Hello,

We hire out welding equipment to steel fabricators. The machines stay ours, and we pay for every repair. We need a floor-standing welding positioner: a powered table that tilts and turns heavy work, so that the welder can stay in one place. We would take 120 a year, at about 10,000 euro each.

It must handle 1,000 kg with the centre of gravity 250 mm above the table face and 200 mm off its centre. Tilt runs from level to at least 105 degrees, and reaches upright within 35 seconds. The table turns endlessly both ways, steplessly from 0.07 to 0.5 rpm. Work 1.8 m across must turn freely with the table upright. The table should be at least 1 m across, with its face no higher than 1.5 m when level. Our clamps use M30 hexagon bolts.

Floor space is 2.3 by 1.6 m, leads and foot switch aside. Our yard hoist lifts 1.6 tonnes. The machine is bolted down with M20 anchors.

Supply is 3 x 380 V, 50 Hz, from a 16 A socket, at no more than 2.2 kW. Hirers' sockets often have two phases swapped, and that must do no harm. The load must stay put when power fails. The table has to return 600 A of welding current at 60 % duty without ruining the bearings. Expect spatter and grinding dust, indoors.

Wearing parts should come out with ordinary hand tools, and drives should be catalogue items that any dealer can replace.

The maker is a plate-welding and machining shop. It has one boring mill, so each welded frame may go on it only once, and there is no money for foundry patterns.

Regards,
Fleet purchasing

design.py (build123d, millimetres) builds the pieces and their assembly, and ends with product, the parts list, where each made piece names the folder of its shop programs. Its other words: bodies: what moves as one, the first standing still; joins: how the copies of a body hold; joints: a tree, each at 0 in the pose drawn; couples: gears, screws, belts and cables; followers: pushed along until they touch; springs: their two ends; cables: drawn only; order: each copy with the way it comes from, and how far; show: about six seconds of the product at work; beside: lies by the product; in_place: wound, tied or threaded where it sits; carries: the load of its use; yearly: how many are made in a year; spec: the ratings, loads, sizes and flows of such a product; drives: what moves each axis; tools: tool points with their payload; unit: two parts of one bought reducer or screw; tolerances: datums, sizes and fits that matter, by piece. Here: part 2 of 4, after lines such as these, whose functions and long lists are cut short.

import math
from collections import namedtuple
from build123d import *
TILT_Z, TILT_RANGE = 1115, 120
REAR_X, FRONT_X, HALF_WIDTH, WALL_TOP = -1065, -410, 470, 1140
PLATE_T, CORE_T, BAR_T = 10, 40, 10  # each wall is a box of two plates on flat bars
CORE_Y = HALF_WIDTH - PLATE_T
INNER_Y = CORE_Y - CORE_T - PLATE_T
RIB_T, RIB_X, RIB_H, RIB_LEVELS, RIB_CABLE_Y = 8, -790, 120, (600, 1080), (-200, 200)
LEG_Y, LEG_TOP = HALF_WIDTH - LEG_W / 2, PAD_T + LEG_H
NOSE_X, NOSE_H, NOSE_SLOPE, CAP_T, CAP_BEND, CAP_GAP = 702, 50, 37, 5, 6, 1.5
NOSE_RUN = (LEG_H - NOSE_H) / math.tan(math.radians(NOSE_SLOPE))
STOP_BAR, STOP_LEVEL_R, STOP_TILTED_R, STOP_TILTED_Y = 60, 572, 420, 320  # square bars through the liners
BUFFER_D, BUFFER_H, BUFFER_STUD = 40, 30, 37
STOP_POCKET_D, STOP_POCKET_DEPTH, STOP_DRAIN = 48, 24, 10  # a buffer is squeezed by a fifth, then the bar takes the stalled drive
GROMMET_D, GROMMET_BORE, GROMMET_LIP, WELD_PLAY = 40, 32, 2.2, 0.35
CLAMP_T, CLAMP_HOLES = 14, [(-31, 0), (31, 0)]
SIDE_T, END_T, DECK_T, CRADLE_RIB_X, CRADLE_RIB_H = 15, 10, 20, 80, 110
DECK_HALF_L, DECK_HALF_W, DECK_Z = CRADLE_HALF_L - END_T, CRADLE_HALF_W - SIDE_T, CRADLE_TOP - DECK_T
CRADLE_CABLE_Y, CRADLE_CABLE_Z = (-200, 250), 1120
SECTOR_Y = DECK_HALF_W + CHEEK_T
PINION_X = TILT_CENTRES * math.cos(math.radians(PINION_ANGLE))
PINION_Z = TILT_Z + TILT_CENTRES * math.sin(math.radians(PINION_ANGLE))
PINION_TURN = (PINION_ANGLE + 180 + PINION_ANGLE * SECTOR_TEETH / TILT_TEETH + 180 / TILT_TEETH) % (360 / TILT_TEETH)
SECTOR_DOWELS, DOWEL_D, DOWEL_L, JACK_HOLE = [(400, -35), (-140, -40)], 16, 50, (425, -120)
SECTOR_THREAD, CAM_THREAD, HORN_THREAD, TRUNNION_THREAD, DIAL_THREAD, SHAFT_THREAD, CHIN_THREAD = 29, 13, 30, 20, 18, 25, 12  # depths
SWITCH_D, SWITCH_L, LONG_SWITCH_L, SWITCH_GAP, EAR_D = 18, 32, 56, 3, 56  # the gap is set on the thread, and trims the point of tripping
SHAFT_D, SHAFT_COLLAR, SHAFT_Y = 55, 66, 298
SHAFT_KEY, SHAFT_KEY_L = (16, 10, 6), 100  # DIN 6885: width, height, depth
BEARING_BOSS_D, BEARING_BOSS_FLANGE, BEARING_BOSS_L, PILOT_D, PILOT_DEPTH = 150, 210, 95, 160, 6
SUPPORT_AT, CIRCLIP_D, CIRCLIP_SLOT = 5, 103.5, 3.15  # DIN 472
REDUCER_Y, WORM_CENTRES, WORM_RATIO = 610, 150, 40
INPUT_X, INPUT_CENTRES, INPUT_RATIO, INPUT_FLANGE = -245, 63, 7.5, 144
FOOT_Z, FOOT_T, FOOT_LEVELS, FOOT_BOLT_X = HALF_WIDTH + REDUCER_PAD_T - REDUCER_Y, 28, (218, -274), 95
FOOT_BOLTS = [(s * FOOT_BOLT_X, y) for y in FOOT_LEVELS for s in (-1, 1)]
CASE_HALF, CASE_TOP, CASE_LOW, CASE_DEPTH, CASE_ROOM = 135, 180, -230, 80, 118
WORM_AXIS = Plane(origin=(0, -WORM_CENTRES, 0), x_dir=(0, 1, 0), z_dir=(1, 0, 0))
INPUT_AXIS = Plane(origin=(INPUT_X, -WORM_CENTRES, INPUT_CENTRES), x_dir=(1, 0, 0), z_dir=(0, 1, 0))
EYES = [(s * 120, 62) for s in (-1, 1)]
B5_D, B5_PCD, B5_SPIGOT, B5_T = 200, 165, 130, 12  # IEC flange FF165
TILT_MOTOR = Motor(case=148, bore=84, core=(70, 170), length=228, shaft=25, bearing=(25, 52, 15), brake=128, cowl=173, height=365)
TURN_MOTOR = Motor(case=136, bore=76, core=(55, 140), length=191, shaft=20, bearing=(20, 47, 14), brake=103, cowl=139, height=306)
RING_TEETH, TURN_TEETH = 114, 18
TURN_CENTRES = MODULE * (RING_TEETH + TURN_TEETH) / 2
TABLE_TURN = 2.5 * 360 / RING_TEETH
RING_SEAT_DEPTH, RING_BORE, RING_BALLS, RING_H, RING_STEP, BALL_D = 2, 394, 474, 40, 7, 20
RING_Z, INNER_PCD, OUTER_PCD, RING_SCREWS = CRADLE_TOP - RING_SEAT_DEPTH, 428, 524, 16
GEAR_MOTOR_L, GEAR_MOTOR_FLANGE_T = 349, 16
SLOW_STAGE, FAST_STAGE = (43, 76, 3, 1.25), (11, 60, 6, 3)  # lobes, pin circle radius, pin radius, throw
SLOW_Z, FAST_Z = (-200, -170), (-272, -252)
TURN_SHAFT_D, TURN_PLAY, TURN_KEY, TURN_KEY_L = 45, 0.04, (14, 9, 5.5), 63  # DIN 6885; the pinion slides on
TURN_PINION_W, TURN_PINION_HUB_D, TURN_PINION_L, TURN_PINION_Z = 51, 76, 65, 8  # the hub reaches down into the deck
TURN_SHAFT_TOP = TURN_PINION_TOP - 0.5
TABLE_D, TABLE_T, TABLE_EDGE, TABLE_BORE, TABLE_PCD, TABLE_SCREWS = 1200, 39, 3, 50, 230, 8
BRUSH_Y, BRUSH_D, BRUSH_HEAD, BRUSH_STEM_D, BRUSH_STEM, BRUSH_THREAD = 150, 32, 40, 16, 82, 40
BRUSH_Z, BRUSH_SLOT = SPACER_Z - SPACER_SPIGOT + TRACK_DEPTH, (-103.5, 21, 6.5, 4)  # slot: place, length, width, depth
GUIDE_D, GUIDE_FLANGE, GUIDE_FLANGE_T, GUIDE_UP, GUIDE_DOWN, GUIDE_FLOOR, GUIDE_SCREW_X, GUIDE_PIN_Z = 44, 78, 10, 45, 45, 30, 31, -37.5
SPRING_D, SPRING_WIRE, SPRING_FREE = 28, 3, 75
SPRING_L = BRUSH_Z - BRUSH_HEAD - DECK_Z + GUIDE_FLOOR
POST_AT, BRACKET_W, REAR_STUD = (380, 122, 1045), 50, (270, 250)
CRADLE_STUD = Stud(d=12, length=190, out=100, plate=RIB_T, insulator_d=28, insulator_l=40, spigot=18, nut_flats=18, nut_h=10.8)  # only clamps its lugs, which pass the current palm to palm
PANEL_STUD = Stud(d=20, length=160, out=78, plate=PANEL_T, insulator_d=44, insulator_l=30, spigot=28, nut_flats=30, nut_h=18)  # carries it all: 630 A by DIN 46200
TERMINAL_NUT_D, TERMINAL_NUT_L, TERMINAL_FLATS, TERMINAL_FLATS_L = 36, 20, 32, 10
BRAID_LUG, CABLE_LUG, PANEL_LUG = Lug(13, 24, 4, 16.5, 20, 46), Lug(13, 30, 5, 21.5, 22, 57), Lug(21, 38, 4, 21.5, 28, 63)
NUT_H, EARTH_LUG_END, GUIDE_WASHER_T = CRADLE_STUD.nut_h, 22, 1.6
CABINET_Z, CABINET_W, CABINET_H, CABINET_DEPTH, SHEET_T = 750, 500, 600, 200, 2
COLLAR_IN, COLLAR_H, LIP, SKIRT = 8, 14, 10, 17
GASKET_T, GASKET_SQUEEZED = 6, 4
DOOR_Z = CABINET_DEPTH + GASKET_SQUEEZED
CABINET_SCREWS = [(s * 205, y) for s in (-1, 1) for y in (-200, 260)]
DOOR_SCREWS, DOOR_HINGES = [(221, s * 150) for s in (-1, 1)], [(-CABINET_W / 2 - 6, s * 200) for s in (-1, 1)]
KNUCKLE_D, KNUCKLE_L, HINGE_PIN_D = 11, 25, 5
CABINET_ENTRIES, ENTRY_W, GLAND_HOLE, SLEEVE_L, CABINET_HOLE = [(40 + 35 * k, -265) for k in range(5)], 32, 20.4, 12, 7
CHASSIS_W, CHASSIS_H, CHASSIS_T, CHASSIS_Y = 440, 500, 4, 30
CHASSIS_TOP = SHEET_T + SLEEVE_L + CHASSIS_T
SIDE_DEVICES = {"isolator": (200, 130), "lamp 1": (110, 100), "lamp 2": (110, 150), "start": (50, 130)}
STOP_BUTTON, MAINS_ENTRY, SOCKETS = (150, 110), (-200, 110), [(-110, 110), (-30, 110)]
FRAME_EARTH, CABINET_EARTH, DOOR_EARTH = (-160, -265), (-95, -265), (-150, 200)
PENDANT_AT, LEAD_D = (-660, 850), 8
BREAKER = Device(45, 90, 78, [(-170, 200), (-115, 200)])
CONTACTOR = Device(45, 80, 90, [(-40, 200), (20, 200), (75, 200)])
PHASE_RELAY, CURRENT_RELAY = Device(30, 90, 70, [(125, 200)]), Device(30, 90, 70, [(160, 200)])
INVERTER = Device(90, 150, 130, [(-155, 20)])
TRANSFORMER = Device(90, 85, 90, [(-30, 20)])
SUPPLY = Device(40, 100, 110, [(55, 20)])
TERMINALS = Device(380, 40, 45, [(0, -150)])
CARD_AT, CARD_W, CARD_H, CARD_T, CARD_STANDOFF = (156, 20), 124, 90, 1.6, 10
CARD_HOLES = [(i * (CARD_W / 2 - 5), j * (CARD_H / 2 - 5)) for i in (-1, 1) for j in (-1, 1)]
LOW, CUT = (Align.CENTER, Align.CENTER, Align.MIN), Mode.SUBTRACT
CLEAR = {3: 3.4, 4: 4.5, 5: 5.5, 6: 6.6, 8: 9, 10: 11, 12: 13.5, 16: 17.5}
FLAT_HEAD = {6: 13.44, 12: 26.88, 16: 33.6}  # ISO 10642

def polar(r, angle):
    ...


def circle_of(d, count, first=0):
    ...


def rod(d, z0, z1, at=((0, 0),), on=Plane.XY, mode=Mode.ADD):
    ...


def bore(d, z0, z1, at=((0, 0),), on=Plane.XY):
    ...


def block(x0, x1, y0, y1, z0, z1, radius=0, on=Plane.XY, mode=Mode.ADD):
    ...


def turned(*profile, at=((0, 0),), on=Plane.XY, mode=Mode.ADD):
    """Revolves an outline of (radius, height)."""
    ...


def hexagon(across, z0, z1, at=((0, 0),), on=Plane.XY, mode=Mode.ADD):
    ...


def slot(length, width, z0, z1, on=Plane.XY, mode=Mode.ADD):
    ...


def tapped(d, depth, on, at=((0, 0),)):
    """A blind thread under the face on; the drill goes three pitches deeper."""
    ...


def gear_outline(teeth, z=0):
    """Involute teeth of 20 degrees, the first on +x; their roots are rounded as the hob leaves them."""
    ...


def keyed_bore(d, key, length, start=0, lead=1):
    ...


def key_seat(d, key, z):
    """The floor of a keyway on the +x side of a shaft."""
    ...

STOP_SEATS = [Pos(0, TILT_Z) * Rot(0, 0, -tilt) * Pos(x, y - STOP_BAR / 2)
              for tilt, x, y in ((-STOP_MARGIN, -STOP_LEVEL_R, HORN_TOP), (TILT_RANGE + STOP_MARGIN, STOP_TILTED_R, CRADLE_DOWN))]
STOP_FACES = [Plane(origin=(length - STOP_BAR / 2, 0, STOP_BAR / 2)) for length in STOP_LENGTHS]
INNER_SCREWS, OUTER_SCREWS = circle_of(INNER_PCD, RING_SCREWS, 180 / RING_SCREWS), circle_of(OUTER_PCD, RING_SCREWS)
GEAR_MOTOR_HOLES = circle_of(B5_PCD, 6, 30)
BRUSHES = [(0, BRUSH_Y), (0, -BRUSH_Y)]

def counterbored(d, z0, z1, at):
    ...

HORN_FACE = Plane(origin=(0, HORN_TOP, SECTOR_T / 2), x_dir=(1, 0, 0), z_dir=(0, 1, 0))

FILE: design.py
def make_brush_guide():
    r, big = GUIDE_D / 2, GUIDE_FLANGE / 2
    with BuildPart() as guide:
        turned((0, -GUIDE_DOWN), (r - 1, -GUIDE_DOWN), (r, 1 - GUIDE_DOWN), (r, -GUIDE_FLANGE_T), (big, -GUIDE_FLANGE_T), (big, 0), (r, 0), (r, GUIDE_UP - 1),
               (r - 1, GUIDE_UP), (0, GUIDE_UP))
        turned((0, -GUIDE_FLOOR), (BRUSH_D / 2, -GUIDE_FLOOR), (BRUSH_D / 2, GUIDE_UP - 1), (BRUSH_D / 2 + 1, GUIDE_UP), (0, GUIDE_UP), mode=CUT)
        bore(BRUSH_STEM_D + 0.5, -GUIDE_DOWN, 0)
        bore(CLEAR[6], -GUIDE_FLANGE_T, 0, [(0, -GUIDE_SCREW_X), (0, GUIDE_SCREW_X)])
        bore(6, 0, GUIDE_D, [(0, GUIDE_PIN_Z)], Plane.YZ)
    return guide.part


def sleeve(d, inside, length):
    with BuildPart() as body:
        rod(d, 0, length)
        bore(inside, 0, length)
    return body.part


def make_brush_spring():
    return sleeve(SPRING_D, SPRING_D - 2 * SPRING_WIRE, SPRING_L)


def insulator(stud):
    r = stud.insulator_d / 2
    with BuildPart() as body:
        turned((0, -2.5), (stud.spigot / 2, -2.5), (stud.spigot / 2, 0), (r, 0), (r, stud.insulator_l - 1), (r - 1, stud.insulator_l), (0, stud.insulator_l))
        bore(stud.d + 0.5, -2.5, stud.insulator_l)
    return body.part


def make_stud_insulator():
    return insulator(CRADLE_STUD)


def make_panel_insulator():
    return insulator(PANEL_STUD)


def make_terminal_nut():
    r = TERMINAL_NUT_D / 2
    with BuildPart() as nut:
        turned((0, 0), (r - 1, 0), (r, 1), (r, TERMINAL_NUT_L - 1), (r - 1, TERMINAL_NUT_L), (0, TERMINAL_NUT_L))
        for s in (-1, 1):  # flats for a spanner
            block(-r, r, *sorted((s * TERMINAL_FLATS / 2, s * TERMINAL_NUT_D)), TERMINAL_NUT_L - TERMINAL_FLATS_L, TERMINAL_NUT_L, mode=CUT)
        bore(12, 0, TERMINAL_NUT_L)
    return nut.part


# ======== cabinet
def cabinet_face(side, along, depth):
    """The outer face of a side (1 right, 2 top, 3 left, 4 bottom) at a place on it."""
    way = {1: (1, 0), 2: (0, 1), 3: (-1, 0), 4: (0, -1)}[side]
    origin = (way[0] * CABINET_W / 2, along, depth) if way[0] else (along, way[1] * CABINET_H / 2, depth)
    return Plane(origin=origin, x_dir=(0, 0, 1), z_dir=(*way, 0))


CABINET_PORTS = [(1, *at, 22.4) for at in SIDE_DEVICES.values()] + [(2, *STOP_BUTTON, 22.4), (4, *MAINS_ENTRY, GLAND_HOLE)] + [(4, *at, 22.4) for at in SOCKETS]


def panel(inset, z0, z1, mode=Mode.ADD):
    """The cabinet's outline, drawn in all round."""
    w, h = CABINET_W / 2 - inset, CABINET_H / 2 - inset
    block(-w, w, -h, h, z0, z1, 2 if inset else 4, mode=mode)


def hinge_axis(x, y):
    return Plane(origin=(x, y, DOOR_Z - KNUCKLE_D / 2), x_dir=(1, 0, 0), z_dir=(0, 1, 0))


def make_cabinet():
    """Seam-welded, with a stepped collar whose hemmed lip meets the door's gasket."""
    step = CABINET_DEPTH - COLLAR_H
    with BuildPart() as cabinet:
        panel(0, 0, step)
        panel(COLLAR_IN, step, CABINET_DEPTH)
        panel(SHEET_T, SHEET_T, step - SHEET_T, CUT)
        panel(COLLAR_IN + SHEET_T, SHEET_T, CABINET_DEPTH - 2 * SHEET_T, CUT)
        panel(COLLAR_IN + LIP, SHEET_T, CABINET_DEPTH, CUT)
        for x, y in DOOR_SCREWS:  # the door lands on these lugs
            block(x - 9, CABINET_W / 2 - COLLAR_IN - SHEET_T, y - 9, y + 9, step + SHEET_T, CABINET_DEPTH - SHEET_T)
            rod(16, CABINET_DEPTH - SHEET_T, DOOR_Z, [(x, y)])
        bore(6, step, DOOR_Z, DOOR_SCREWS)
        for x, y in DOOR_HINGES:
            rod(KNUCKLE_D, -KNUCKLE_L, 0, on=hinge_axis(x, y))
            block(x - 3, -CABINET_W / 2 - 1, y - KNUCKLE_L, y, step - 16, DOOR_Z - KNUCKLE_D / 2)
            block(x, -CABINET_W / 2, y - KNUCKLE_L, y, step - 16, step - 4)
            bore(HINGE_PIN_D, -KNUCKLE_L, 0, on=hinge_axis(x, y))
        bore(CABINET_HOLE, 0, SHEET_T, CABINET_SCREWS)
        bore(CLEAR[6], 0, SHEET_T, [FRAME_EARTH])
        bore(6, 0, SHEET_T, [CABINET_EARTH])
        bore(GLAND_HOLE, 0, SHEET_T, CABINET_ENTRIES)
        for side, along, depth, d in CABINET_PORTS:
            bore(d, -SHEET_T, 0, on=cabinet_face(side, along, depth))
    return cabinet.part


def make_cabinet_door():
    with BuildPart() as door:
        panel(0, DOOR_Z + SHEET_T - SKIRT, DOOR_Z + SHEET_T)
        panel(SHEET_T, 0, DOOR_Z, CUT)
        for x, y in DOOR_HINGES:
            rod(KNUCKLE_D, 0, KNUCKLE_L, on=hinge_axis(x, y))
            block(x, -CABINET_W / 2, y, y + KNUCKLE_L, DOOR_Z - KNUCKLE_D + 2, DOOR_Z - 2)
            bore(HINGE_PIN_D + 0.2, 0, KNUCKLE_L, on=hinge_axis(x, y))
        bore(CLEAR[6], DOOR_Z, DOOR_Z + SHEET_T, DOOR_SCREWS)
        bore(6, DOOR_Z, DOOR_Z + SHEET_T, [DOOR_EARTH])
    return door.part


def make_door_gasket():
    with BuildPart() as gasket:
        panel(COLLAR_IN + 1, DOOR_Z - GASKET_T, DOOR_Z)
        panel(COLLAR_IN + LIP - 1, 0, DOOR_Z, CUT)
    return gasket.part


def make_hinge_pin():
    with BuildPart() as pin:
        shank(HINGE_PIN_D + 0.04, 2 * KNUCKLE_L)
        rod(8, 0, 2)
    return pin.part


def device_ears(device):
    """Its two fixing holes, over and under the body."""
    reach = device.w / 2 - 10
    return [(-reach, device.h / 2 + 7), (reach, -device.h / 2 - 7)]


DEVICES = (BREAKER, CONTACTOR, PHASE_RELAY, CURRENT_RELAY, INVERTER, TRANSFORMER, SUPPLY, TERMINALS)
DEVICE_SCREWS = [(x + u, y + v) for device in DEVICES for x, y in device.places for u, v in device_ears(device)]
CARD_SCREWS = [(CARD_AT[0] + x, CARD_AT[1] + y) for x, y in CARD_HOLES]


def make_mounting_plate():
    with BuildPart() as plate:
        block(-CHASSIS_W / 2, CHASSIS_W / 2, CHASSIS_Y - CHASSIS_H / 2, CHASSIS_Y + CHASSIS_H / 2, 0, CHASSIS_T, 5)
        bore(CABINET_HOLE, 0, CHASSIS_T, CABINET_SCREWS)
        bore(4, 0, CHASSIS_T, DEVICE_SCREWS)
        bore(3, 0, CHASSIS_T, CARD_SCREWS)
    return plate.part


def make_logic_card():
    with BuildPart() as card:
        block(-CARD_W / 2, CARD_W / 2, -CARD_H / 2, CARD_H / 2, 0, CARD_T)
        bore(3.2, 0, CARD_T, CARD_HOLES)
    return card.part


# ======== bought: bearings and seals
def race(size):
    d, outside, _ = size
    return (d + outside) / 4, 0.14 * (outside - d)


def ball_outer(size):
    (_, outside, width), (track, ball) = size, race(size)
    with BuildPart() as ring:
        with BuildSketch(Plane.XZ):
            Polygon((track + 0.6 * ball, 0), (outside / 2 - 1, 0), (outside / 2, 1), (outside / 2, width - 1), (outside / 2 - 1, width), (track + 0.6 * ball, width), align=None)
            with Locations((track, width / 2)):
                Circle(ball + 0.05, mode=CUT)
        revolve(axis=Axis.Z)
    return ring.part


def ball_inner(size):
    """The inner ring with its balls and shields."""
    (d, _, width), (track, ball) = size, race(size)
    rim, lip = track - 0.6 * ball, track + 0.6 * ball - 0.05
    with BuildPart() as ring:
        turned((d / 2 + 1, 0), (rim, 0), (rim, 0.5), (lip, 0.5), (lip, 1.2), (rim, 1.2), (rim, width - 1.2), (lip, width - 1.2), (lip, width - 0.5), (rim, width - 0.5),
               (rim, width), (d / 2 + 1, width), (d / 2, width - 1), (d / 2, 1))
        with Locations((0, 0, width / 2)):
            with PolarLocations(track, 9):
                Sphere(ball)
    return ring.part


def taper_cup(size):
    (_, outside, width), (track, roller) = size, race(size)
    with BuildPart() as ring:
        turned((track + 0.35 * roller + 0.05, 0), (outside / 2, 0), (outside / 2, 0.8 * width), (track + 0.35 * roller + 0.05 + 0.2 * width, 0.8 * width))
    return ring.part


def taper_cone(size):
    """The inner ring with its rollers."""
    (d, _, width), (track, roller) = size, race(size)
    skin = track + 0.35 * roller
    with BuildPart() as ring:
        turned((d / 2, 0.08 * width), (d / 2 + 4, 0.08 * width), (d / 2 + 4, 0.12 * width), (skin + 0.03 * width, 0.12 * width), (skin + 0.2 * width, 0.8 * width),
               (track, 0.9 * width), (track, width), (d / 2, width))
    return ring.part


def lip_seal(d, outside, width):
    with BuildPart() as seal:
        turned((outside / 2, 0), (outside / 2, width), (d / 2 + 1, width), (d / 2 + 1, width / 2), (d / 2 - 0.4, 0.3 * width), (d / 2 + 2.5, 1), (d / 2 + 2.5, width - 2),
               (outside / 2 - 2, width - 2), (outside / 2 - 2, 0))
    return seal.part


def make_circlip():
    r, lug, width, hole, gap = CIRCLIP_D / 2, 9.2, 8.4, 3.5, 12
    reach, across = r - lug + hole, gap / 2 + hole
    turn = math.asin(across / reach)
    with BuildPart() as clip:
        with BuildSketch() as flat:
            Circle(r + width)
            with Locations((0, -0.2 * width)):
                Circle(r - 0.8 * width, mode=CUT)
            with Locations(Rot(0, 0, math.degrees(turn)) * Pos(-gap / 4, -r)):
                Rectangle(2 * hole + gap / 2, 2 * lug)
            mirror(about=Plane.YZ)
            Circle(r, mode=Mode.INTERSECT)
            Rectangle(gap, 2 * r, align=(Align.CENTER, Align.MAX), mode=CUT)
            fillet(flat.vertices(), 0.2 * width)
            with Locations(*[(s * across, -reach * math.cos(turn)) for s in (-1, 1)]):
                Circle(hole / 2, mode=CUT)  # for the pliers
        extrude(amount=3)
    return clip.part


# ======== bought: double worm reducer; its worms and wheels are drawn to their pitch lines
WHEEL_BEARING, WORM_BEARING = (70, 125, 26.25), (40, 80, 19.75)  # 30214, 30208
SMALL_BEARING, INPUT_BEARING = (30, 55, 13), (40, 68, 15)  # 6006, 6008
WHEEL_HUB, WORM_SHOULDER, WORM_END, WORM_D, INPUT_WORM_D = 36, 112, 140, 79, 30
COVER_BOLTS, INNER_COVER_BOLTS, CAP_BOLTS = circle_of(268, 4, 45), circle_of(190, 4, 45), circle_of(112, 4, 45)
OIL_PLUGS, DRAIN_BOSS, BREATHER = [(120, -190), (120, -215)], (-120, -200), (70, 10)
MOTOR_BOLTS = circle_of(B5_PCD, 4, 45)
TOP_FACE = Plane(origin=(0, CASE_TOP, 0), x_dir=(-1, 0, 0), z_dir=(0, 1, 0))


def make_reducer_housing():
    wall, foot = CASE_HALF - 9, FOOT_Z + FOOT_T
    with BuildPart() as housing:
        block(-wall, wall, CASE_LOW + 8, CASE_TOP - 4, -CASE_DEPTH + 6, CASE_DEPTH - 12, 6)
        block(-CASE_HALF, CASE_HALF, 95, CASE_TOP, -CASE_DEPTH + 4, CASE_DEPTH - 8, 5)
        for s in (-1, 1):  # corner posts
            block(s * 120 - 15, s * 120 + 15, CASE_LOW, CASE_TOP, 45, CASE_DEPTH, 4)
        for y in range(-65, 76, 28):  # cooling fins
            block(-CASE_HALF, CASE_HALF, y - 4, y + 4, -CASE_DEPTH + 10, 50, 3)
        block(-CASE_HALF, CASE_HALF, -90, 100, -6, 6)
        for y in (-166, -186, -206):
            block(-110, 110, y - 4, y + 4, 0, CASE_DEPTH - 2)
        rod(2 * CASE_HALF - 6, 40, CASE_DEPTH)
        rod(30, 40, CASE_DEPTH, COVER_BOLTS)
        rod(220, -CASE_DEPTH, -40)
        rod(36, 45, CASE_DEPTH + 6, [DRAIN_BOSS])
        hexagon(22, CASE_DEPTH + 6, CASE_DEPTH + 14, [DRAIN_BOSS])
        rod(132, -WORM_END, WORM_END, on=WORM_AXIS)
        for level, root in zip(FOOT_LEVELS, (CASE_TOP + 10, CASE_LOW)):  # feet, each on a web with two gussets
            up = math.copysign(1, level)
            block(-125, 125, level - 30, level + 30, FOOT_Z, foot, 5)
            block(-125, 125, *sorted((root, root - up * 75)), FOOT_Z + 6, -25, 4)
            block(-125, 125, *sorted((level, root - up * 10)), FOOT_Z + 6, foot)
            with BuildSketch(Plane.YZ.offset(-63), Plane.YZ.offset(53)):
                Polygon((level + up * 28, foot), (root, -28), (root - up * 5, -28), (root - up * 5, foot), align=None)
            extrude(amount=10)
        bore(2 * CASE_ROOM, -62, CASE_DEPTH)
        bore(160, -CASE_DEPTH, 0)
        block(-100, 100, 0, CASE_TOP - 26, -60, 56, 20, mode=CUT)
        bore(104, 2 - WORM_SHOULDER, WORM_SHOULDER - 2, on=WORM_AXIS)
        bore(WORM_BEARING[1], -WORM_END, WORM_END, on=WORM_AXIS)
        bore(CLEAR[16], FOOT_Z, foot, FOOT_BOLTS)
        bore(10, CASE_DEPTH - 16, CASE_DEPTH, COVER_BOLTS + OIL_PLUGS)
        bore(10, -CASE_DEPTH, 16 - CASE_DEPTH, INNER_COVER_BOLTS)
        bore(10, WORM_END - 16, WORM_END, CAP_BOLTS, WORM_AXIS)
        bore(10, -22, 0, EYES, TOP_FACE)
        bore(10, -30, 0, [BREATHER], TOP_FACE)
    return housing.part


def carrier_room(top):
    """The seats of an output bearing and its seal in a cover."""
    back = WHEEL_HUB + WHEEL_BEARING[2]
    turned((0, 0), (WHEEL_BEARING[1] / 2, 0), (WHEEL_BEARING[1] / 2, back), (54, back), (54, CASE_DEPTH), (45, CASE_DEPTH), (45, CASE_DEPTH + 10), (35.5, CASE_DEPTH + 10),
           (35.5, top), (0, top), mode=CUT)


def make_outer_cover():
    z = CASE_DEPTH
    with BuildPart() as cover:
        turned((0, 41), (72, 41), (76, z - 8), (CASE_ROOM, z - 8), (CASE_ROOM, z), (CASE_HALF, z), (CASE_HALF, z + 12), (CASE_HALF - 4, z + 16), (CASE_HALF - 10, z + 16),
               (CASE_HALF - 12, z + 14), (76, z + 16), (72, z + 20), (46, z + 21), (42, z + 25), (42, z + 32), (40, z + 34), (0, z + 34))
        with Locations((0, 0, z + 12)):  # ribs
            with PolarLocations(72, 4):
                Box(CASE_HALF - 12 - 72, 4, 6, align=(Align.MIN, Align.CENTER, Align.MIN))
        rod(28, z, z + 11, COVER_BOLTS)
        bore(22, z + 11, z + 20, COVER_BOLTS)
        bore(10, z, z + 11, COVER_BOLTS)
        carrier_room(z + 34)
    return cover.part


def make_inner_cover():
    z, pilot = CASE_DEPTH, REDUCER_Y - INNER_Y - BEARING_BOSS_L + PILOT_DEPTH - 1
    with BuildPart() as cover:
        turned((0, 41), (72, 41), (76, 62), (80, 62), (80, z), (110, z), (110, z + 11), (PILOT_D / 2 - 0.03, z + 11), (PILOT_D / 2 - 0.03, pilot - 1), (PILOT_D / 2 - 1, pilot), (0, pilot))
        bore(10, z, z + 11, INNER_COVER_BOLTS)
        carrier_room(pilot)
        bore(120, z + 16, pilot)
    return cover.part


def make_worm_cap():
    z = WORM_END
    with BuildPart() as cap:
        turned((0, z + 14), (34, z + 14), (34, WORM_SHOULDER + WORM_BEARING[2]), (40, WORM_SHOULDER + WORM_BEARING[2]), (40, z), (68, z), (68, z + 15), (66, z + 17), (45, z + 17),
               (43, z + 25), (40, z + 28), (0, z + 28))
        bore(22, z + 11, z + 28, CAP_BOLTS)  # scallops for the bolts' heads
        bore(22, z + 11, z + 28, circle_of(128, 4, 45))
        bore(10, z, z + 11, CAP_BOLTS)
    return cap.part


def make_breather():
    with BuildPart() as breather:
        shank(10, 12)
        hexagon(17, 0, 7)
        turned((0, 7), (5, 7), (5, 12), (10, 12), (10, 19), (7, 22), (0, 22))
    return breather.part


def make_output_hub():
    with BuildPart() as hub:
        turned((0, -100), (35, -100), (35, -WHEEL_HUB), (46, -WHEEL_HUB), (46, -10), (76, -10), (76, -22), (88, -22), (88, 22), (76, 22), (76, 10), (46, 10), (46, WHEEL_HUB),
               (35, WHEEL_HUB), (35, 127), (0, 127))
        keyed_bore(SHAFT_D, SHAFT_KEY, 127, -100)
    return hub.part


def worm_wheel(centres, worm, inside, half):
    with BuildPart() as wheel:
        with BuildSketch(Plane.XZ):
            with Locations((inside / 2, 0)):
                Rectangle(centres - 0.45 * worm - inside / 2, 2 * half, align=(Align.MIN, Align.CENTER))
            with Locations((centres, 0)):
                Circle(worm / 2 + 0.5, mode=CUT)
        revolve(axis=Axis.Z)
    return wheel.part


def make_worm():
    a, r = WORM_SHOULDER, WORM_D / 2
    with BuildPart() as worm:
        turned((0, INPUT_X - 42), (15, INPUT_X - 42), (15, -a - 19), (20, -a - 19), (20, -a), (25, -a), (25, -62), (r, -52), (r, 52), (25, 62), (25, a), (20, a), (20, a + 19), (0, a + 19))
    return worm.part


def make_input_housing():
    x, y, flange = INPUT_X, -WORM_CENTRES, INPUT_FLANGE
    with BuildPart() as housing:
        block(x - 52, x + 44, y - 100, y + 100, -72, 132, 6)
        for level in (y - 82, y + 78):  # mounting pads
            block(x - 58, x + 46, level - 24, level + 24, 100, 142, 4)
        for z in (56, 80):  # ribs
            block(x - 56, x + 48, y - 96, y + 96, z, z + 6)
        rod(100, x - 60, x, on=WORM_AXIS)
        turned((0, x), (58, x), (58, -WORM_END - 14), (68, -WORM_END - 14), (68, -WORM_END), (40, -WORM_END), (40, -WORM_SHOULDER - WORM_BEARING[2]),
               (0, -WORM_SHOULDER - WORM_BEARING[2]), on=WORM_AXIS)
        turned((0, -122), (43, -122), (46, -119), (46, 100), (52, 106), (72, flange - 18), (72, flange - B5_T), (B5_D / 2, flange - B5_T), (B5_D / 2, flange), (0, flange), on=INPUT_AXIS)
        turned((0, x - 46), (22, x - 46), (22, x - 41), (27.5, x - 41), (27.5, x - 26), (54, x - 26), (54, x + 26), (27.5, x + 26), (27.5, x + 41), (23.5, x + 41),
               (23.5, -WORM_END), (34, -WORM_END), (34, 0), (0, 0), on=WORM_AXIS, mode=CUT)
        turned((0, -92), (20, -92), (20, -85), (26, -85), (26, 70), (34, 70), (34, 100), (31, 100), (31, 116), (B5_SPIGOT / 2, flange - 10), (B5_SPIGOT / 2, flange), (0, flange), on=INPUT_AXIS, mode=CUT)
        bore(10, flange - B5_T, flange, MOTOR_BOLTS, INPUT_AXIS)
    return housing.part


def make_input_worm():
    r, top = INPUT_WORM_D / 2, INPUT_FLANGE - 6
    with BuildPart() as worm:
        turned((0, -86), (12.5, -86), (12.5, -70), (r, -70), (r, 66), (23, 76), (23, 85), (20, 85), (20, top), (0, top))
        keyed_bore(24, (8, 7, 4), top, INPUT_FLANGE - 54, 0.5)
    return worm.part


# ======== bought: brake motors
def motor_room(m):
    d, outside, width = m.bearing
    turned((0, -5), (d / 2 + 0.5, -5), (d / 2 + 0.5, 6), (outside / 2, 6), (outside / 2, 8 + width), (m.case / 2 - 22, 8 + width), (m.case / 2 - 6, m.core[0] - 20),
           (m.case / 2 - 6, m.length - width - 6), (outside / 2, m.length - width - 6), (outside / 2, m.length - 4), (d / 2 + 0.5, m.length - 4), (d / 2 + 0.5, m.length), (0, m.length), mode=CUT)


def terminal_box(x0, x1, half, z0, z1):
    """A box with a screwed lid on its far side."""
    out = math.copysign(1, x1)
    block(-half, half, z0, z1, *sorted((x0, x1 - out * 10)), 6, Plane.YZ)
    block(-half - 2, half + 2, z0 - 2, z1 + 2, *sorted((x1 - out * 10, x1)), 8, Plane.YZ)
    rod(7, *sorted((x1, x1 + out * 2.5)), [(s * (half - 5), z) for s in (-1, 1) for z in (z0 + 5, z1 - 5)], Plane.YZ)


def make_tilt_motor_frame():
    m = TILT_MOTOR
    with BuildPart() as frame:
        turned((0, -3.5), (B5_SPIGOT / 2 - 0.03, -3.5), (B5_SPIGOT / 2 - 0.03, 0), (B5_D / 2, 0), (B5_D / 2, B5_T - 2), (B5_D / 2 - 2, B5_T), (62, B5_T), (62, 24), (m.case / 2, 44),
               (m.case / 2, m.length), (0, m.length))
        with Locations((0, 0, 46)):
            with PolarLocations(m.case / 2 - 2, 32):
                Box(m.cowl / 2 - m.case / 2 + 0.4, 5, m.length - 46, align=(Align.MIN, Align.CENTER, Align.MIN))
        terminal_box(-66, -134, 43, 128, 212)
        hexagon(24, 0, 53, [(-92, 175)], Plane.XZ)
        motor_room(m)
        bore(CLEAR[10], 0, B5_T, MOTOR_BOLTS)
    return frame.part


def cowl(m):
    r, low = m.cowl / 2, m.length - 6
    with BuildPart() as hood:
        rod(m.cowl, low, m.height)
        fillet(hood.edges().group_by(Axis.Z)[-1], 10)
        turned((0, low), (r - 1.5, low), (r - 1.5, m.height - 10), (r - 10, m.height - 1.5), (0, m.height - 1.5), mode=CUT)
        with BuildSketch(Plane.XY.offset(m.height)):  # grille
            with Locations(*[(14 * i, 14 * j) for i in range(-5, 6) for j in range(-5, 6) if 1.2 < math.hypot(i, j) < (r - 20) / 14]):
                Rectangle(9, 9)
        extrude(amount=-2, mode=CUT)
        for angle in (45, 135, 225, 315):  # its screws
            rod(9, r - 1, r + 2.5, [(0, low + 10)], Plane.YZ.rotated((0, 0, angle)))
    return hood.part


def make_tilt_motor_cowl():
    with BuildPart() as hood:
        add(cowl(TILT_MOTOR))
        terminal_box(-85.5, -128, 38, 246, 318)
    return hood.part


def stator(m):
    with BuildPart() as core:
        rod(m.case - 12, *m.core)
        bore(m.bore, *m.core)
        bore(8, *m.core, circle_of(m.bore + 14, 24))
    return core.part


def winding(m):
    r, (low, high) = m.bore / 2 + 1.5, m.core
    with BuildPart() as coils:
        for z, way in ((low - 0.5, -1), (high + 0.5, 1)):
            turned((r, z), (r + 15, z), (r + 15, z + way * 14), (r + 11, z + way * 19), (r + 4, z + way * 19), (r, z + way * 14))
        rod(8, low - 1, high + 1, circle_of(m.bore + 14, 24))
    return coils.part


def rotor_core(m):
    r, core, (low, high), width = m.shaft / 2, m.bore / 2 - 0.3, m.core, m.bearing[2]
    turned((0, 0), (r, 0), (r, 6 + width), (r + 3, 6 + width), (r + 3, low), (core - 14, low), (core - 12, low - 10), (core - 2, low - 10), (core, low), (core, high), (core - 2, high + 10),
           (core - 12, high + 10), (core - 14, high), (r + 3, high), (r + 3, m.length - 4 - width), (r, m.length - 4 - width), (r, m.height - 24), (0, m.height - 24))


def make_tilt_rotor():
    with BuildPart() as rotor:
        rotor_core(TILT_MOTOR)
        turned((0, -50), (11, -50), (12, -49), (12, 0), (0, 0))
        slot(40, 8, 0, 7, key_seat(24, (8, 7, 4), -27))
    return rotor.part


def brake_magnet(m):
    with BuildPart() as brake:
        rod(m.brake, m.length + 9.2, m.length + 16)
        rod(m.brake - 2, m.length + 16, m.length + 46)
        rod(10, m.length, m.length + 10, circle_of(m.brake - 14, 3))
        bore(m.shaft + 16, m.length, m.length + 46)
    return brake.part


def brake_disc(m):
    with BuildPart() as disc:
        rod(m.brake - 28, m.length + 0.1, m.length + 9.1)
        rod(m.shaft + 13, m.length + 0.1, m.length + 20)
        bore(m.shaft, m.length, m.length + 20)
    return disc.part


def fan(m):
    r, top = m.cowl / 2 - 10, m.height - 24
    with BuildPart() as wheel:
        rod(2 * r, top - 32, top - 29)
        rod(m.shaft + 12, top - 32, top)
        with Locations((0, 0, top - 30)):
            with PolarLocations(r / 2, 9):
                Box(r / 2 - 1, 2.5, 30, align=(Align.MIN, Align.CENTER, Align.MIN))
        bore(m.shaft, top - 32, top)
    return wheel.part


# ======== bought: two-stage cycloidal gear motor, hanging from its flange
OUTPUT_BEARING = (50, 90, 20)  # 6210
SLOW_PINS, FAST_PINS = circle_of(100, 8), circle_of(66, 6)


def ring_pins(stage, span):
    lobes, track, pin, _ = stage
    bore(2 * track + pin / 3, *span)
    rod(2 * pin, *span, circle_of(2 * track, lobes + 1))


def make_cycloidal_housing():
    end = -GEAR_MOTOR_L
    with BuildPart() as housing:
        turned((0, 6), (B5_SPIGOT / 2 - 1, 6), (B5_SPIGOT / 2 - 0.03, 5), (B5_SPIGOT / 2 - 0.03, 0), (B5_D / 2, 0), (B5_D / 2, -GEAR_MOTOR_FLANGE_T), (62, -GEAR_MOTOR_FLANGE_T), (62, -100), (88, -128), (92, -150),
               (92, -217), (89, -220), (80, -220), (80, -286), (76, -290), (50, -290), (50, end + 14), (82, end + 11), (82, end), (0, end))
        for x, y in circle_of(160, 6):  # lugs of the tie bolts
            rod(22, -290, -240, [(x * 0.95, y * 0.95)])
        hexagon(16, -297, -290, circle_of(152, 6))
        hexagon(22, 85, 99, [(0, -185)], Plane.YZ.rotated((0, 0, -50)))  # oil plug
        turned((0, 6), (25.5, 6), (25.5, 3), (36, 3), (36, -12), (45, -12), (45, -110), (68, -126), (70, -166), (70, -204), (28, -208), (28, -212), (21, -212), (21, -226), (28, -226), (52, -230),
               (52, -276), (30, -282), (30, end), (0, end), mode=CUT)
        ring_pins(SLOW_STAGE, (SLOW_Z[0] - 2, SLOW_Z[1] + 2))
        ring_pins(FAST_STAGE, (FAST_Z[0] - 2, FAST_Z[1] + 2))
        bore(CLEAR[10], -GEAR_MOTOR_FLANGE_T, 0, GEAR_MOTOR_HOLES)
    return housing.part


def make_cycloidal_output():
    top, r = TURN_SHAFT_TOP, TURN_SHAFT_D / 2
    with BuildPart() as shaft:
        turned((0, top), (r - 1, top), (r, top - 1), (r, TURN_PINION_Z), (25, TURN_PINION_Z), (25, -110), (30, -110), (30, -136), (62, -146), (62, SLOW_Z[1] + 3), (0, SLOW_Z[1] + 3))
        rod(14, SLOW_Z[0], SLOW_Z[1] + 3, SLOW_PINS)
        bore(20.1, SLOW_Z[1], SLOW_Z[1] + 20)
        slot(2 * TURN_KEY_L, TURN_KEY[0], 0, 10, key_seat(TURN_SHAFT_D, TURN_KEY, top), CUT)
        tapped(12, SHAFT_THREAD, Plane.XY.offset(top))
    return shaft.part


def cycloid_disc(stage, span, pins, pin_d, hole):
    lobes, track, pin, throw = stage
    points = []
    for k in range(8 * lobes):
        t, n = 2 * math.pi * k / (8 * lobes), lobes + 1
        at, way = (Vector(track * math.cos(t) - f * throw * math.cos(n * t), track * math.sin(t) - f * throw * math.sin(n * t)) for f in (1, n))
        points.append(at - way.normalized() * (pin + 0.3))
    with BuildPart() as disc:
        with BuildSketch(Plane.XY.offset(span[0])):
            with BuildLine():
                for k in range(0, len(points), 2):
                    ThreePointArc(points[k - 1], points[k], points[(k + 1) % len(points)])
            make_face()
        extrude(amount=span[1] - span[0])
        bore(pin_d + 2 * throw + 0.3, *span, pins)
        bore(hole + 0.1, *span)
    return disc.part


def make_cycloidal_middle_shaft():
    with BuildPart() as shaft:
        rod(20, -230, SLOW_Z[1] + 18)
        rod(52, *SLOW_Z, [(SLOW_STAGE[3], 0)])
        rod(41.9, -232, -212)
        rod(88, FAST_Z[1] + 3, -232)
        rod(12, FAST_Z[0], FAST_Z[1] + 3, FAST_PINS)
    return shaft.part


def make_turn_rotor():
    with BuildPart() as rotor:
        rotor_core(TURN_MOTOR)
        low, high = (-GEAR_MOTOR_L - z for z in reversed(FAST_Z))
        rod(TURN_MOTOR.shaft, low - 2, 0)
        rod(34, low, high, [(FAST_STAGE[3], 0)])
    return rotor.part


def make_turn_motor_frame():
    m = TURN_MOTOR
    with BuildPart() as frame:
        turned((0, 0), (82, 0), (82, 9), (80, 11), (m.case / 2, 11), (m.case / 2, m.length), (0, m.length))
        terminal_box(54, 122, 36, 100, 174)
        block(-26, 26, 26, 94, 58, 70, 3, Plane.YZ)
        hexagon(20, -50, 0, [(94, 138)], Plane.XZ)
        motor_room(m)
    return frame.part


def make_turn_motor_cowl():
    with BuildPart() as hood:
        add(cowl(TURN_MOTOR))
        block(-10, 10, 222, 256, 68.5, 80, 0, Plane.YZ)
        terminal_box(72, 124, 26, 212, 267)
        hexagon(17, -38, 0, [(96, 240)], Plane.XZ)
    return hood.part


def make_rating_plate():
    with BuildPart() as plate:
        block(-23, 23, 29, 91, 70, 71, 2, Plane.YZ)
    return plate.part


# ======== bought: four-point slewing ring with outer teeth
BALL_Z = (RING_H + RING_STEP) / 2
RING_PORTS = [Plane(origin=(s * RING_BORE / 2, 0, BALL_Z), x_dir=(0, 0, -1), z_dir=(-s, 0, 0)) for s in (-1, 1)]


def raceway():
    with Locations((0, 0, BALL_Z)):
        Torus(RING_BALLS / 2, BALL_D / 2 + 0.05, mode=CUT)


def make_slewing_inner_ring():
    with BuildPart() as ring:
        turned((RING_BORE / 2 + 1, 0), (RING_BALLS / 2 - 1.5, 0), (RING_BALLS / 2 - 1.5, RING_H), (RING_BORE / 2, RING_H), (RING_BORE / 2, 1))
        raceway()
        counterbored(12, 0, RING_H, INNER_SCREWS)
        for port in RING_PORTS:  # grease ways to the balls
            bore(12, 0, 1, on=port)
            bore(8, -8, 0, on=port)
            bore(4, (RING_BORE - RING_BALLS) / 2, 0, on=port)
    return ring.part


def make_slewing_outer_ring():
    top, r = RING_STEP + RING_H, RING_BALLS / 2 + 0.5
    with BuildPart() as ring:
        extrude(gear_outline(RING_TEETH, RING_STEP), amount=RING_H)
        turned((0, 0), (r, 0), (r, top - 1), (r + 1, top), (0, top), mode=CUT)
        raceway()
        bore(12, RING_STEP, top, OUTER_SCREWS)
    return ring.part


def make_slewing_balls():
    with BuildPart() as balls:
        turned((RING_BALLS / 2 - 1.2, BALL_Z - 13), (RING_BALLS / 2 + 0.2, BALL_Z - 13), (RING_BALLS / 2 + 0.2, BALL_Z + 13), (RING_BALLS / 2 - 1.2, BALL_Z + 13))  # cage
        with Locations((0, 0, BALL_Z)):
            with PolarLocations(RING_BALLS / 2, 48):
                Sphere(BALL_D / 2)
    return balls.part


def make_slewing_lower_seal():
    r = RING_BALLS / 2 - 1.5
    with BuildPart() as seal:
        turned((r, 2.5), (r + 3, 2.5), (r + 8, RING_STEP + 0.5), (r + 6, RING_STEP + 0.5), (r, 5))
    return seal.part


def make_slewing_upper_seal():
    r = RING_BALLS / 2
    with BuildPart() as seal:
        turned((r - 8, RING_H), (r - 3, RING_H), (r + 1, RING_H + 2), (r + 1, RING_H + 3), (r - 8, RING_H + 2))
    return seal.part


# ======== bought: fasteners and fittings
HEX_FLATS = {6: 10, 8: 13, 10: 16, 12: 18, 16: 24}
HEX_HEAD = {6: 4, 8: 5.3, 10: 6.4, 12: 7.5, 16: 10}
SOCKET = {3: (5.5, 2.5), 4: (7, 3), 5: (8.5, 4), 6: (10, 5), 8: (13, 6), 10: (16, 8), 12: (18, 10), 16: (24, 14)}
BUTTON = {5: (9.5, 2.75, 3), 6: (10.5, 3.3, 4), 8: (14, 4.4, 5), 10: (17.5, 5.5, 6)}


def shank(d, length):
    lead = min(0.12 * d, 0.6)
    turned((0, -length), (d / 2 - lead, -length), (d / 2, lead - length), (d / 2, 0), (0, 0))


def cap_screw(d, length):
    head, key = SOCKET[d]
    with BuildPart() as screw:
        shank(d, length)
        turned((0, 0), (head / 2, 0), (head / 2, 0.9 * d), (head / 2 - 0.09 * d, d), (0, d))
        hexagon(key, 0.45 * d, d, mode=CUT)
    return screw.part


def chamfered_hexagon(across, z0, z1):
    r, edge = across / 2, 0.06 * across
    with BuildPart() as body:
        turned((0, z0), (r, z0), (1.16 * r, z0 + edge), (1.16 * r, z1 - edge), (r, z1), (0, z1))
        hexagon(across, z0, z1, mode=Mode.INTERSECT)
    add(body.part)


def hex_bolt(d, length):
    with BuildPart() as bolt:
        shank(d, length)
        chamfered_hexagon(HEX_FLATS[d], 0, HEX_HEAD[d])
    return bolt.part


def button_screw(d, length):
    head, height, key = BUTTON[d]
    with BuildPart() as screw:
        shank(d, length)
        with BuildSketch(Plane.XZ):
            with BuildLine():
                Polyline((0.2 * head, height), (0, height), (0, 0), (head / 2, 0), (head / 2, 0.15 * height))
                RadiusArc((head / 2, 0.15 * height), (0.2 * head, height), -0.55 * head)
            make_face()
        revolve(axis=Axis.Z)
        hexagon(key, 0.35 * height, height, mode=CUT)
    return screw.part

def flat_screw(d, length):
    depth = (FLAT_HEAD[d] - d) / 2
    with BuildPart() as screw:
        shank(d, length)
        turned((0, -depth), (d / 2, -depth), (FLAT_HEAD[d] / 2, 0), (0, 0))
        hexagon(2 * d / 3, -0.44 * d, 0, mode=CUT)
    return screw.part


def set_screw(d, length):
    with BuildPart() as screw:
        shank(d, length)
        hexagon(d / 2, -0.39 * length, 0, mode=CUT)
    return screw.part


def nut(d, across, height):
    with BuildPart() as body:
        chamfered_hexagon(across, 0, height)
        bore(d, 0, height)
    return body.part


def make_earth_stud():
    with BuildPart() as stud:
        turned((0, 0), (3, 0), (3, 15.4), (2.4, 16), (0, 16))
    return stud.part


def make_dowel():
    r = DOWEL_D / 2
    with BuildPart() as pin:
        turned((0, 0), (r - 1.6, 0), (r, 1.6), (r, DOWEL_L - 1.6), (r - 1.6, DOWEL_L), (0, DOWEL_L))
    return pin.part


def threaded_rod(stud):
    with BuildPart() as body:
        shank(stud.d, stud.length)
    return body.part


def stud_nut(stud):
    return nut(stud.d, stud.nut_flats, stud.nut_h)


def parallel_key(key, length):
    with BuildPart() as body:
        slot(length, key[0], 0, key[1])
    return body.part


def make_turn_key():
    """Round at one end, square at the other."""
    with BuildPart() as key:
        add(parallel_key(TURN_KEY, TURN_KEY_L))
        block(0, TURN_KEY_L / 2, -TURN_KEY[0] / 2, TURN_KEY[0] / 2, 0, TURN_KEY[1])
    return key.part


def make_eye_bolt():
    with BuildPart() as bolt:
        shank(10, 17)
        turned((0, 0), (12.5, 0), (12.5, 3.6), (2.8, 8), (0, 8))
        with Locations(Location((0, 0, 22.5), (90, 0, 0))):
            Torus(17.5, 5)
    return bolt.part


NIPPLE_HEAD = [(3, 0), (2.45, 1.4), (2.45, 2.8), (3.25, 3.8), (3.25, 4.9), (1.6, 7.5), (0, 7.5)]


def make_grease_nipple():
    with BuildPart() as nipple:
        shank(8, 5.5)
        hexagon(9, 0, 3)
        turned((0, 0), *NIPPLE_HEAD, on=Plane.XY.offset(3))
    return nipple.part


def make_angled_nipple():
    with BuildPart() as nipple:
        shank(8, 5.5)
        hexagon(9, 0, 8)
        turned((0, -5), (3, -5), *NIPPLE_HEAD, on=Plane(origin=(0, 0, 4.5), z_dir=(1, 0, 1)).offset(5))
    return nipple.part


def make_buffer():
    with BuildPart() as buffer:
        shank(8, BUFFER_STUD)
        turned((0, 0), (BUFFER_D / 2, 0), (BUFFER_D / 2, BUFFER_H - 3), (BUFFER_D / 2 - 3, BUFFER_H), (0, BUFFER_H))
    return buffer.part


def make_grommet():
    r, inside, lip = GROMMET_D / 2, GROMMET_BORE / 2, GROMMET_LIP
    with BuildPart() as grommet:
        turned((inside, -lip), (r + 2, -lip), (r + 3, 0), (r, 0), (r, RIB_T), (r + 3, RIB_T), (r + 2, RIB_T + lip), (inside, RIB_T + lip))
    return grommet.part


def make_gland():
    with BuildPart() as gland:
        shank(20, 9)
        chamfered_hexagon(25, 0, 17)
        turned((0, 17), (12, 17), (12, 21), (8.5, 27), (0, 27))
        bore(13, -9, 27)
    return gland.part


def limit_switch(length):
    with BuildPart() as switch:
        shank(SWITCH_D, length)
    return switch.part


def cable_lug(lug):
    """Its barrel stands over the palm, so that two can lie back to back."""
    with BuildPart() as body:
        rod(lug.palm_d, 0, lug.palm)
        block(0, lug.neck + 6, -0.4 * lug.barrel, 0.4 * lug.barrel, 0, lug.palm)
        rod(lug.barrel, lug.neck, lug.end, [(0, lug.barrel / 2 + 0.5)], Plane.YZ)
        bore(lug.eye, 0, lug.palm)
    return body.part


def make_earth_lug():
    with BuildPart() as lug:
        rod(12, 0, 1)
        block(0, 12, -2.5, 2.5, 0, 1)
        rod(6, 10, EARTH_LUG_END, [(0, 2.5)], Plane.YZ)
        bore(6.4, 0, 1)
    return lug.part


def cable_clamp(half, *cables):
    """Bridges a grommet and grips the cables given, each by its diameter and place."""
    with BuildPart() as clamp:
        block(-38, 38, -half, half, 0, CLAMP_T, 5)
        bore(GROMMET_D + 8, 0, GROMMET_LIP + 0.8)
        for d, x in cables:
            bore(d, 0, CLAMP_T, [(x, 0)])
        bore(CLEAR[5], 0, CLAMP_T, CLAMP_HOLES)
    return clamp.part


# ======== bought: switchgear
def device_body(device, poles):
    """A case with two fixing ears and a row of terminal screws along its upper and lower edge."""
    w, h = device.w / 2, device.h / 2
    block(-w, w, -h, h, 0, 0.75 * device.depth, 2)
    block(-w, w, -h + 14, h - 14, 0, device.depth, 2)
    for x, y in device_ears(device):
        block(x - 7, x + 7, y - 9, y + 9, 0, 3, 2)
    bore(CLEAR[4], 0, 3, device_ears(device))
    bore(6, 0.75 * device.depth - 5, device.depth, [((k + 0.5) * device.w / poles - w, s * (h - 7)) for k in range(poles) for s in (-1, 1)])


def make_breaker():
    with BuildPart() as breaker:
        device_body(BREAKER, 3)
        rod(26, BREAKER.depth, BREAKER.depth + 5)
        block(-3, 3, -13, 13, BREAKER.depth, BREAKER.depth + 14)
    return breaker.part


def make_contactor():
    with BuildPart() as contactor:
        device_body(CONTACTOR, 4)
    return contactor.part


def monitor_relay(device):
    with BuildPart() as relay:
        device_body(device, 2)
        rod(10, device.depth, device.depth + 3, [(0, -12), (0, 12)])  # level and delay
    return relay.part


def make_inverter():
    with BuildPart() as inverter:
        device_body(INVERTER, 7)
        block(-30, 30, 0, 50, INVERTER.depth, INVERTER.depth + 6, 3)  # keypad
        with Locations((0, 0, 20)):  # channels of its heat sink
            with GridLocations(8, 0, 6, 1):
                Box(5, INVERTER.h, 28, mode=CUT)
    return inverter.part


def make_transformer():
    with BuildPart() as transformer:
        device_body(TRANSFORMER, 6)
    return transformer.part


def make_power_supply():
    with BuildPart() as supply:
        device_body(SUPPLY, 4)
    return supply.part


def make_terminal_strip():
    with BuildPart() as strip:
        device_body(TERMINALS, 36)
    return strip.part


def make_standoff():
    with BuildPart() as post:
        shank(3, 6)
        hexagon(5.5, 0, CARD_STANDOFF)
        bore(3, 3, CARD_STANDOFF)
    return post.part


def panel_head(*profile, length=14):
    with BuildPart() as head:
        shank(22, length)
        turned((0, 0), *profile)
    return head.part


def make_stop_button():
    return panel_head((15, 0), (15, 11), (9, 11), (9, 20), (20, 20), (20, 31), (13, 39), (0, 39))


def make_start_button():
    return panel_head((15, 0), (15, 10), (12, 11), (11, 10), (0, 10))


def make_lamp():
    return panel_head((14.5, 0), (14.5, 6), (11, 13), (0, 14), length=40)


def make_socket():
    with BuildPart() as socket:
        add(panel_head((14, 0), (14, 3), (10, 3), (10, 14), (0, 14), length=20))
    return socket.part


def make_plug():
    with BuildPart() as plug:
        turned((10, 4), (13, 4), (13, 22), (11, 24), (9, 52), (0, 52), (0, 14), (10, 14))
    return plug.part


def make_isolator_handle():
    with BuildPart() as handle:
        shank(22, 14)
        block(-32, 32, -32, 32, 0, 6, 5)
        rod(46, 6, 18)
        block(-6, 6, -25, 25, 18, 34, 4)
    return handle.part


def contact_block(size, depth):
    with BuildPart() as body:
        block(-size / 2, size / 2, -size / 2, size / 2, -depth, 0, 3)
        bore(22, -15, 0)
    return body.part


def make_pendant():
    with BuildPart() as pendant:
        block(-35, 35, -100, 100, 0, 55, 12)
        fillet(pendant.edges().group_by(Axis.Z)[-1], 5)
        rod(22, 55, 62, [(i * 15, y) for i in (-1, 1) for y in (-65, -30)])  # tilt up and down; selectors for left or right, and for pedal or run
        for i in (-1, 1):
            block(i * 15 - 2, i * 15 + 2, -40, -20, 62, 72)
        rod(26, 55, 75, [(0, 12)])  # speed
        turned((0, 55), (11, 55), (11, 70), (20, 70), (20, 80), (13, 87), (0, 87), at=[(0, 65)])  # stop
    return pendant.part


def make_pedal():
    with BuildPart() as pedal:
        with BuildSketch(Plane.XZ):
            Polygon((0, 0), (-114, 0), (-114, 22), (-30, 36), (0, 36), align=None)
        extrude(amount=32, both=True)
    return pedal.part


def make_cable_tag():
    with BuildPart() as tag:
        block(-14, 14, -6.5, 6.5, -22, 22, 4)
        bore(10.4, -22, 22)
    return tag.part


def make_cable_tie():
    """Drawn tight round the gear motor's two cables; its tail is cut off."""
    with BuildPart() as tie:
        block(-14.5, 6.2, -6.2, 6.2, -1.8, 1.8, 6)
        block(5.4, 10, -3.2, 3.2, -3.1, 3.1, 1)
        block(-13.3, 5, -5, 5, -3.1, 3.1, 4.8, mode=CUT)
    return tie.part


def make_mains_plug():
    with BuildPart() as plug:
        turned((0, 0), (14, 0), (18, 30), (30, 45), (30, 95), (25, 95), (25, 130), (22, 130), (22, 96), (0, 96))
        rod(5, 96, 128, circle_of(26, 4))
    return plug.part


# ======== places
def near(y, x=0, z=0):
    """A piece's x and y lie along x and up; its z runs toward the drive side, from y."""
    return Pos(x, y, z) * Rot(90, 0, 0)


def far(y, x=0, z=0):
    return Pos(x, y, z) * Rot(-90, 0, 0)


def both(y, x=0, z=0):
    return [near(-y, x, z), far(y, x, z)]


def rearward(x, y=0, z=0):
    """A piece's y is up, and its z runs to the rear, from x."""
    return Plane(origin=(x, y, z), x_dir=(0, -1, 0), z_dir=(-1, 0, 0)).location


def spot(place, x=0, y=0, z=0):
    return tuple(round(v, 3) for v in (place * Pos(x, y, z)).position)


FLIP, SIDES = Rot(180, 0, 0), (-1, 1)
BAR_Y = CORE_Y - CORE_T / 2
SECTOR = near(-SECTOR_Y, 0, TILT_Z)
SHAFT = near(-SHAFT_Y, PINION_X, PINION_Z) * Rot(0, 0, PINION_TURN)
BEARING_BOSS = near(-INNER_Y, PINION_X, PINION_Z)
REDUCER = near(-REDUCER_Y, PINION_X, PINION_Z)
WORM, INPUT = REDUCER * WORM_AXIS.location, REDUCER * INPUT_AXIS.location
TILT_DRIVE = INPUT * Pos(0, 0, INPUT_FLANGE)
GEAR_MOTOR = Pos(TURN_CENTRES, 0, DECK_Z)
TURN_DRIVE = GEAR_MOTOR * Pos(0, 0, -GEAR_MOTOR_L) * FLIP
RING, TURNED = Pos(0, 0, RING_Z), Rot(0, 0, TABLE_TURN)
HEADS = [near(-CORE_Y + CORE_T), near(CORE_Y)]
STOPS = [near(0) * seat * Plane(origin=(0, 0, -s * CORE_Y), x_dir=(0, 0, s), z_dir=(0, 1, 0)).location for seat, s in zip(STOP_SEATS, SIDES)]
HORN = SECTOR * HORN_FACE.location
BUFFERS = [HORN * Pos(-STOP_LEVEL_R, 0) * FLIP, STOPS[1] * STOP_FACES[1].offset(-STOP_POCKET_DEPTH).location]
GUIDES = [Pos(x, y, DECK_Z) * Rot(0, 0, -math.copysign(90, y)) for x, y in BRUSHES]
BRUSH_NUT_Z = BRUSH_Z - BRUSH_HEAD - BRUSH_STEM - NUT_H
BRUSH_LUGS = [Pos(x, y, BRUSH_NUT_Z) * Rot(0, 0, -math.copysign(90, y)) * FLIP for x, y in BRUSHES]
POST, REAR_POST = Pos(*POST_AT) * FLIP, rearward(REAR_X, *REAR_STUD) * Rot(0, 0, 90)  # z runs from the plate toward the stud's open end
POST_INSIDE, REAR_INSIDE = [place * FLIP * Pos(0, 0, stud.plate + stud.insulator_l) for place, stud in ((POST, CRADLE_STUD), (REAR_POST, PANEL_STUD))]
POST_LUG = POST_INSIDE * Pos(0, 0, NUT_H + BRAID_LUG.palm) * Rot(0, 0, 90)
POST_BRAID_LUGS = [POST_LUG * Pos(0, 0, CABLE_LUG.palm) * Rot(0, 0, 90), POST_LUG * Rot(0, 0, 90) * FLIP]  # one on each side of the cable's lug
REAR_LUG = REAR_INSIDE * Pos(0, 0, PANEL_STUD.nut_h)
CABINET = rearward(REAR_X, 0, CABINET_Z)
CHASSIS = CABINET * Pos(0, 0, CHASSIS_TOP)
EARTHS = [CABINET * Pos(*FRAME_EARTH), CABINET * Pos(*CABINET_EARTH), CABINET * Pos(*DOOR_EARTH, DOOR_Z + SHEET_T) * Rot(0, 180, 0)]
PORTS = [CABINET * cabinet_face(*port[:3]).location for port in CABINET_PORTS]
ISOLATOR, LAMPS, START, STOP, MAINS, PLUGS = PORTS[0], PORTS[1:3], PORTS[3], PORTS[4], PORTS[5], PORTS[6:]
BEHIND = Pos(0, 0, -SHEET_T)
PENDANT = far(HALF_WIDTH, *PENDANT_AT) * Rot(0, 0, 180)
TAG_AT, TAG_WAY = (378, -172, 905), (-0.3, -0.25, 0.92)
TIE = Plane(origin=(418, -108, 735), x_dir=(1, 0, 0), z_dir=(0, -0.6, 0.8)).location
PEDAL, MAINS_PLUG = Pos(-1300, 30, 0), rearward(-1320, 200, 30)
GROMMETS = [rearward(CRADLE_RIB_X + RIB_T / 2, y, CRADLE_CABLE_Z) for y in CRADLE_CABLE_Y] + [rearward(RIB_X + RIB_T / 2, y, RIB_LEVELS[0]) for y in RIB_CABLE_Y]
MOTOR_CLAMPS, RETURN_CLAMPS = [[GROMMETS[k] * FLIP, GROMMETS[k + 2] * Pos(0, 0, RIB_T)] for k in (0, 1)]
NOSES = [Plane(origin=(NOSE_X - NOSE_RUN, s * LEG_Y, LEG_TOP), x_dir=(0, 1, 0), z_dir=(-polar(1, NOSE_SLOPE)[1], 0, -polar(1, NOSE_SLOPE)[0])).location for s in SIDES]


def copies(piece, places):
    return [place * piece for place in places]


def at_each(place, points, z=0, turn=Location()):
    return [place * Pos(x, y, z) * turn for x, y in points]


def back_to_back(place, stud):
    return [place, place * Pos(0, 0, -stud.plate) * FLIP]


def motor_bearings(place, m):
    return [place * Pos(0, 0, z) for z in (6, m.length - 4 - m.bearing[2])]


WHEEL_BEARINGS = [REDUCER * turn * Pos(0, 0, WHEEL_HUB + WHEEL_BEARING[2]) * FLIP for turn in (Location(), FLIP)]
WORM_BEARINGS = [WORM * turn * Pos(0, 0, WORM_SHOULDER + WORM_BEARING[2]) * FLIP for turn in (Location(), FLIP)]
SMALL_BEARINGS = [WORM * Pos(0, 0, INPUT_X + z) for z in (-41, 28)]
OUTPUT_BEARINGS = [GEAR_MOTOR * Pos(0, 0, z) for z in (-32, -110)]


# ======== lists for the product
RED, BLACK, DARK, GREY = "#ee2a1c paint", "#1c1d20 paint", "#26282b paint", "#d4d6d2 paint"
S235, S355, C45, CRMO = "mild steel S235", "structural steel S355", "steel C45", "alloy steel 42CrMo4"
UP, DOWN, FRONT, BACK, DRIVE_SIDE, IDLE_SIDE = (0, 0, 1), (0, 0, -1), (1, 0, 0), (-1, 0, 0), (0, -1, 0), (0, 1, 0)
COUNT = {
    "Pivot head": 2, "Top bar": 2, "Front bar": 2, "Slant bar": 2, "Inner rib": 2, "Leg": 2, "Nose cap": 2, "Foot pad": 6, "Reducer pad": 2, "Cover screw": 4, "Pointer screw": 2,
    "Cradle end": 2, "Cradle rib": 2, "Trunnion boss": 2, "Deck pad": 4, "Deck plug": 4, "Trunnion": 2, "Trunnion screw": 8, "Sector screw": 6, "Sector dowel": 2, "Limit cam": 2,
    "Cam screw": 4, "Stop plate screw": 2, "Reducer cover bolt": 12, "Oil plug": 2, "Eye bolt": 2, "Wheel bearing cup": 2, "Wheel bearing cone": 2, "Output seal": 2, "Worm bearing cup": 2,
    "Worm bearing cone": 2, "Input wheel bearing outer ring": 2, "Input wheel bearing inner ring": 2, "Reducer foot screw": 4, "Tilt motor bearing outer ring": 2,
    "Tilt motor bearing inner ring": 2, "Motor bolt": 4, "Cycloidal bearing outer ring": 2, "Cycloidal bearing inner ring": 2, "Rotation motor bearing outer ring": 2,
    "Rotation motor bearing inner ring": 2, "Gear motor screw": 6, "Ring screw": RING_SCREWS, "Spacer screw": RING_SCREWS, "Table screw": TABLE_SCREWS, "Brush guide": 2,
    "Guide screw": 4, "Guide washer": 4, "Ring nipple": 2, "Guide pin": 2, "Guide pin nut": 2, "Brush spring": 2, "Door screw": 2, "Hinge pin": 2, "Spacer sleeve": 4, "Cabinet screw": 4, "Motor breaker": 2, "Contactor": 3,
    "Device screw": len(DEVICE_SCREWS), "Card standoff": 4, "Card screw": 4, "Signal lamp": 2, "Shaft washer": 2, "Thrust shim": 2, "Stud insulator": 2}
SHAFT_SCREW = "Shaft screw with thread lock"


def some(name, *numbers):
    return [f"{name}-{n}" for n in numbers]


def every(*names):
    return [f"{name}-{n + 1}" for name in names for n in range(COUNT.get(name, 1))]


def made(material, finish, *names, **more):
    return {name: {"folder": name.lower().replace(" ", "_"), "material": material, "finish": finish, **more} for name in names}


def standard(size, finish="blackened steel"):
    return {"bought": size, "finish": finish}


def bought(name, material, finish, grams, *threads, **more):
    return {"bought": name, "material": material, "finish": finish, "grams": grams, **({"threads": sum(threads, [])} if threads else {}), **more}
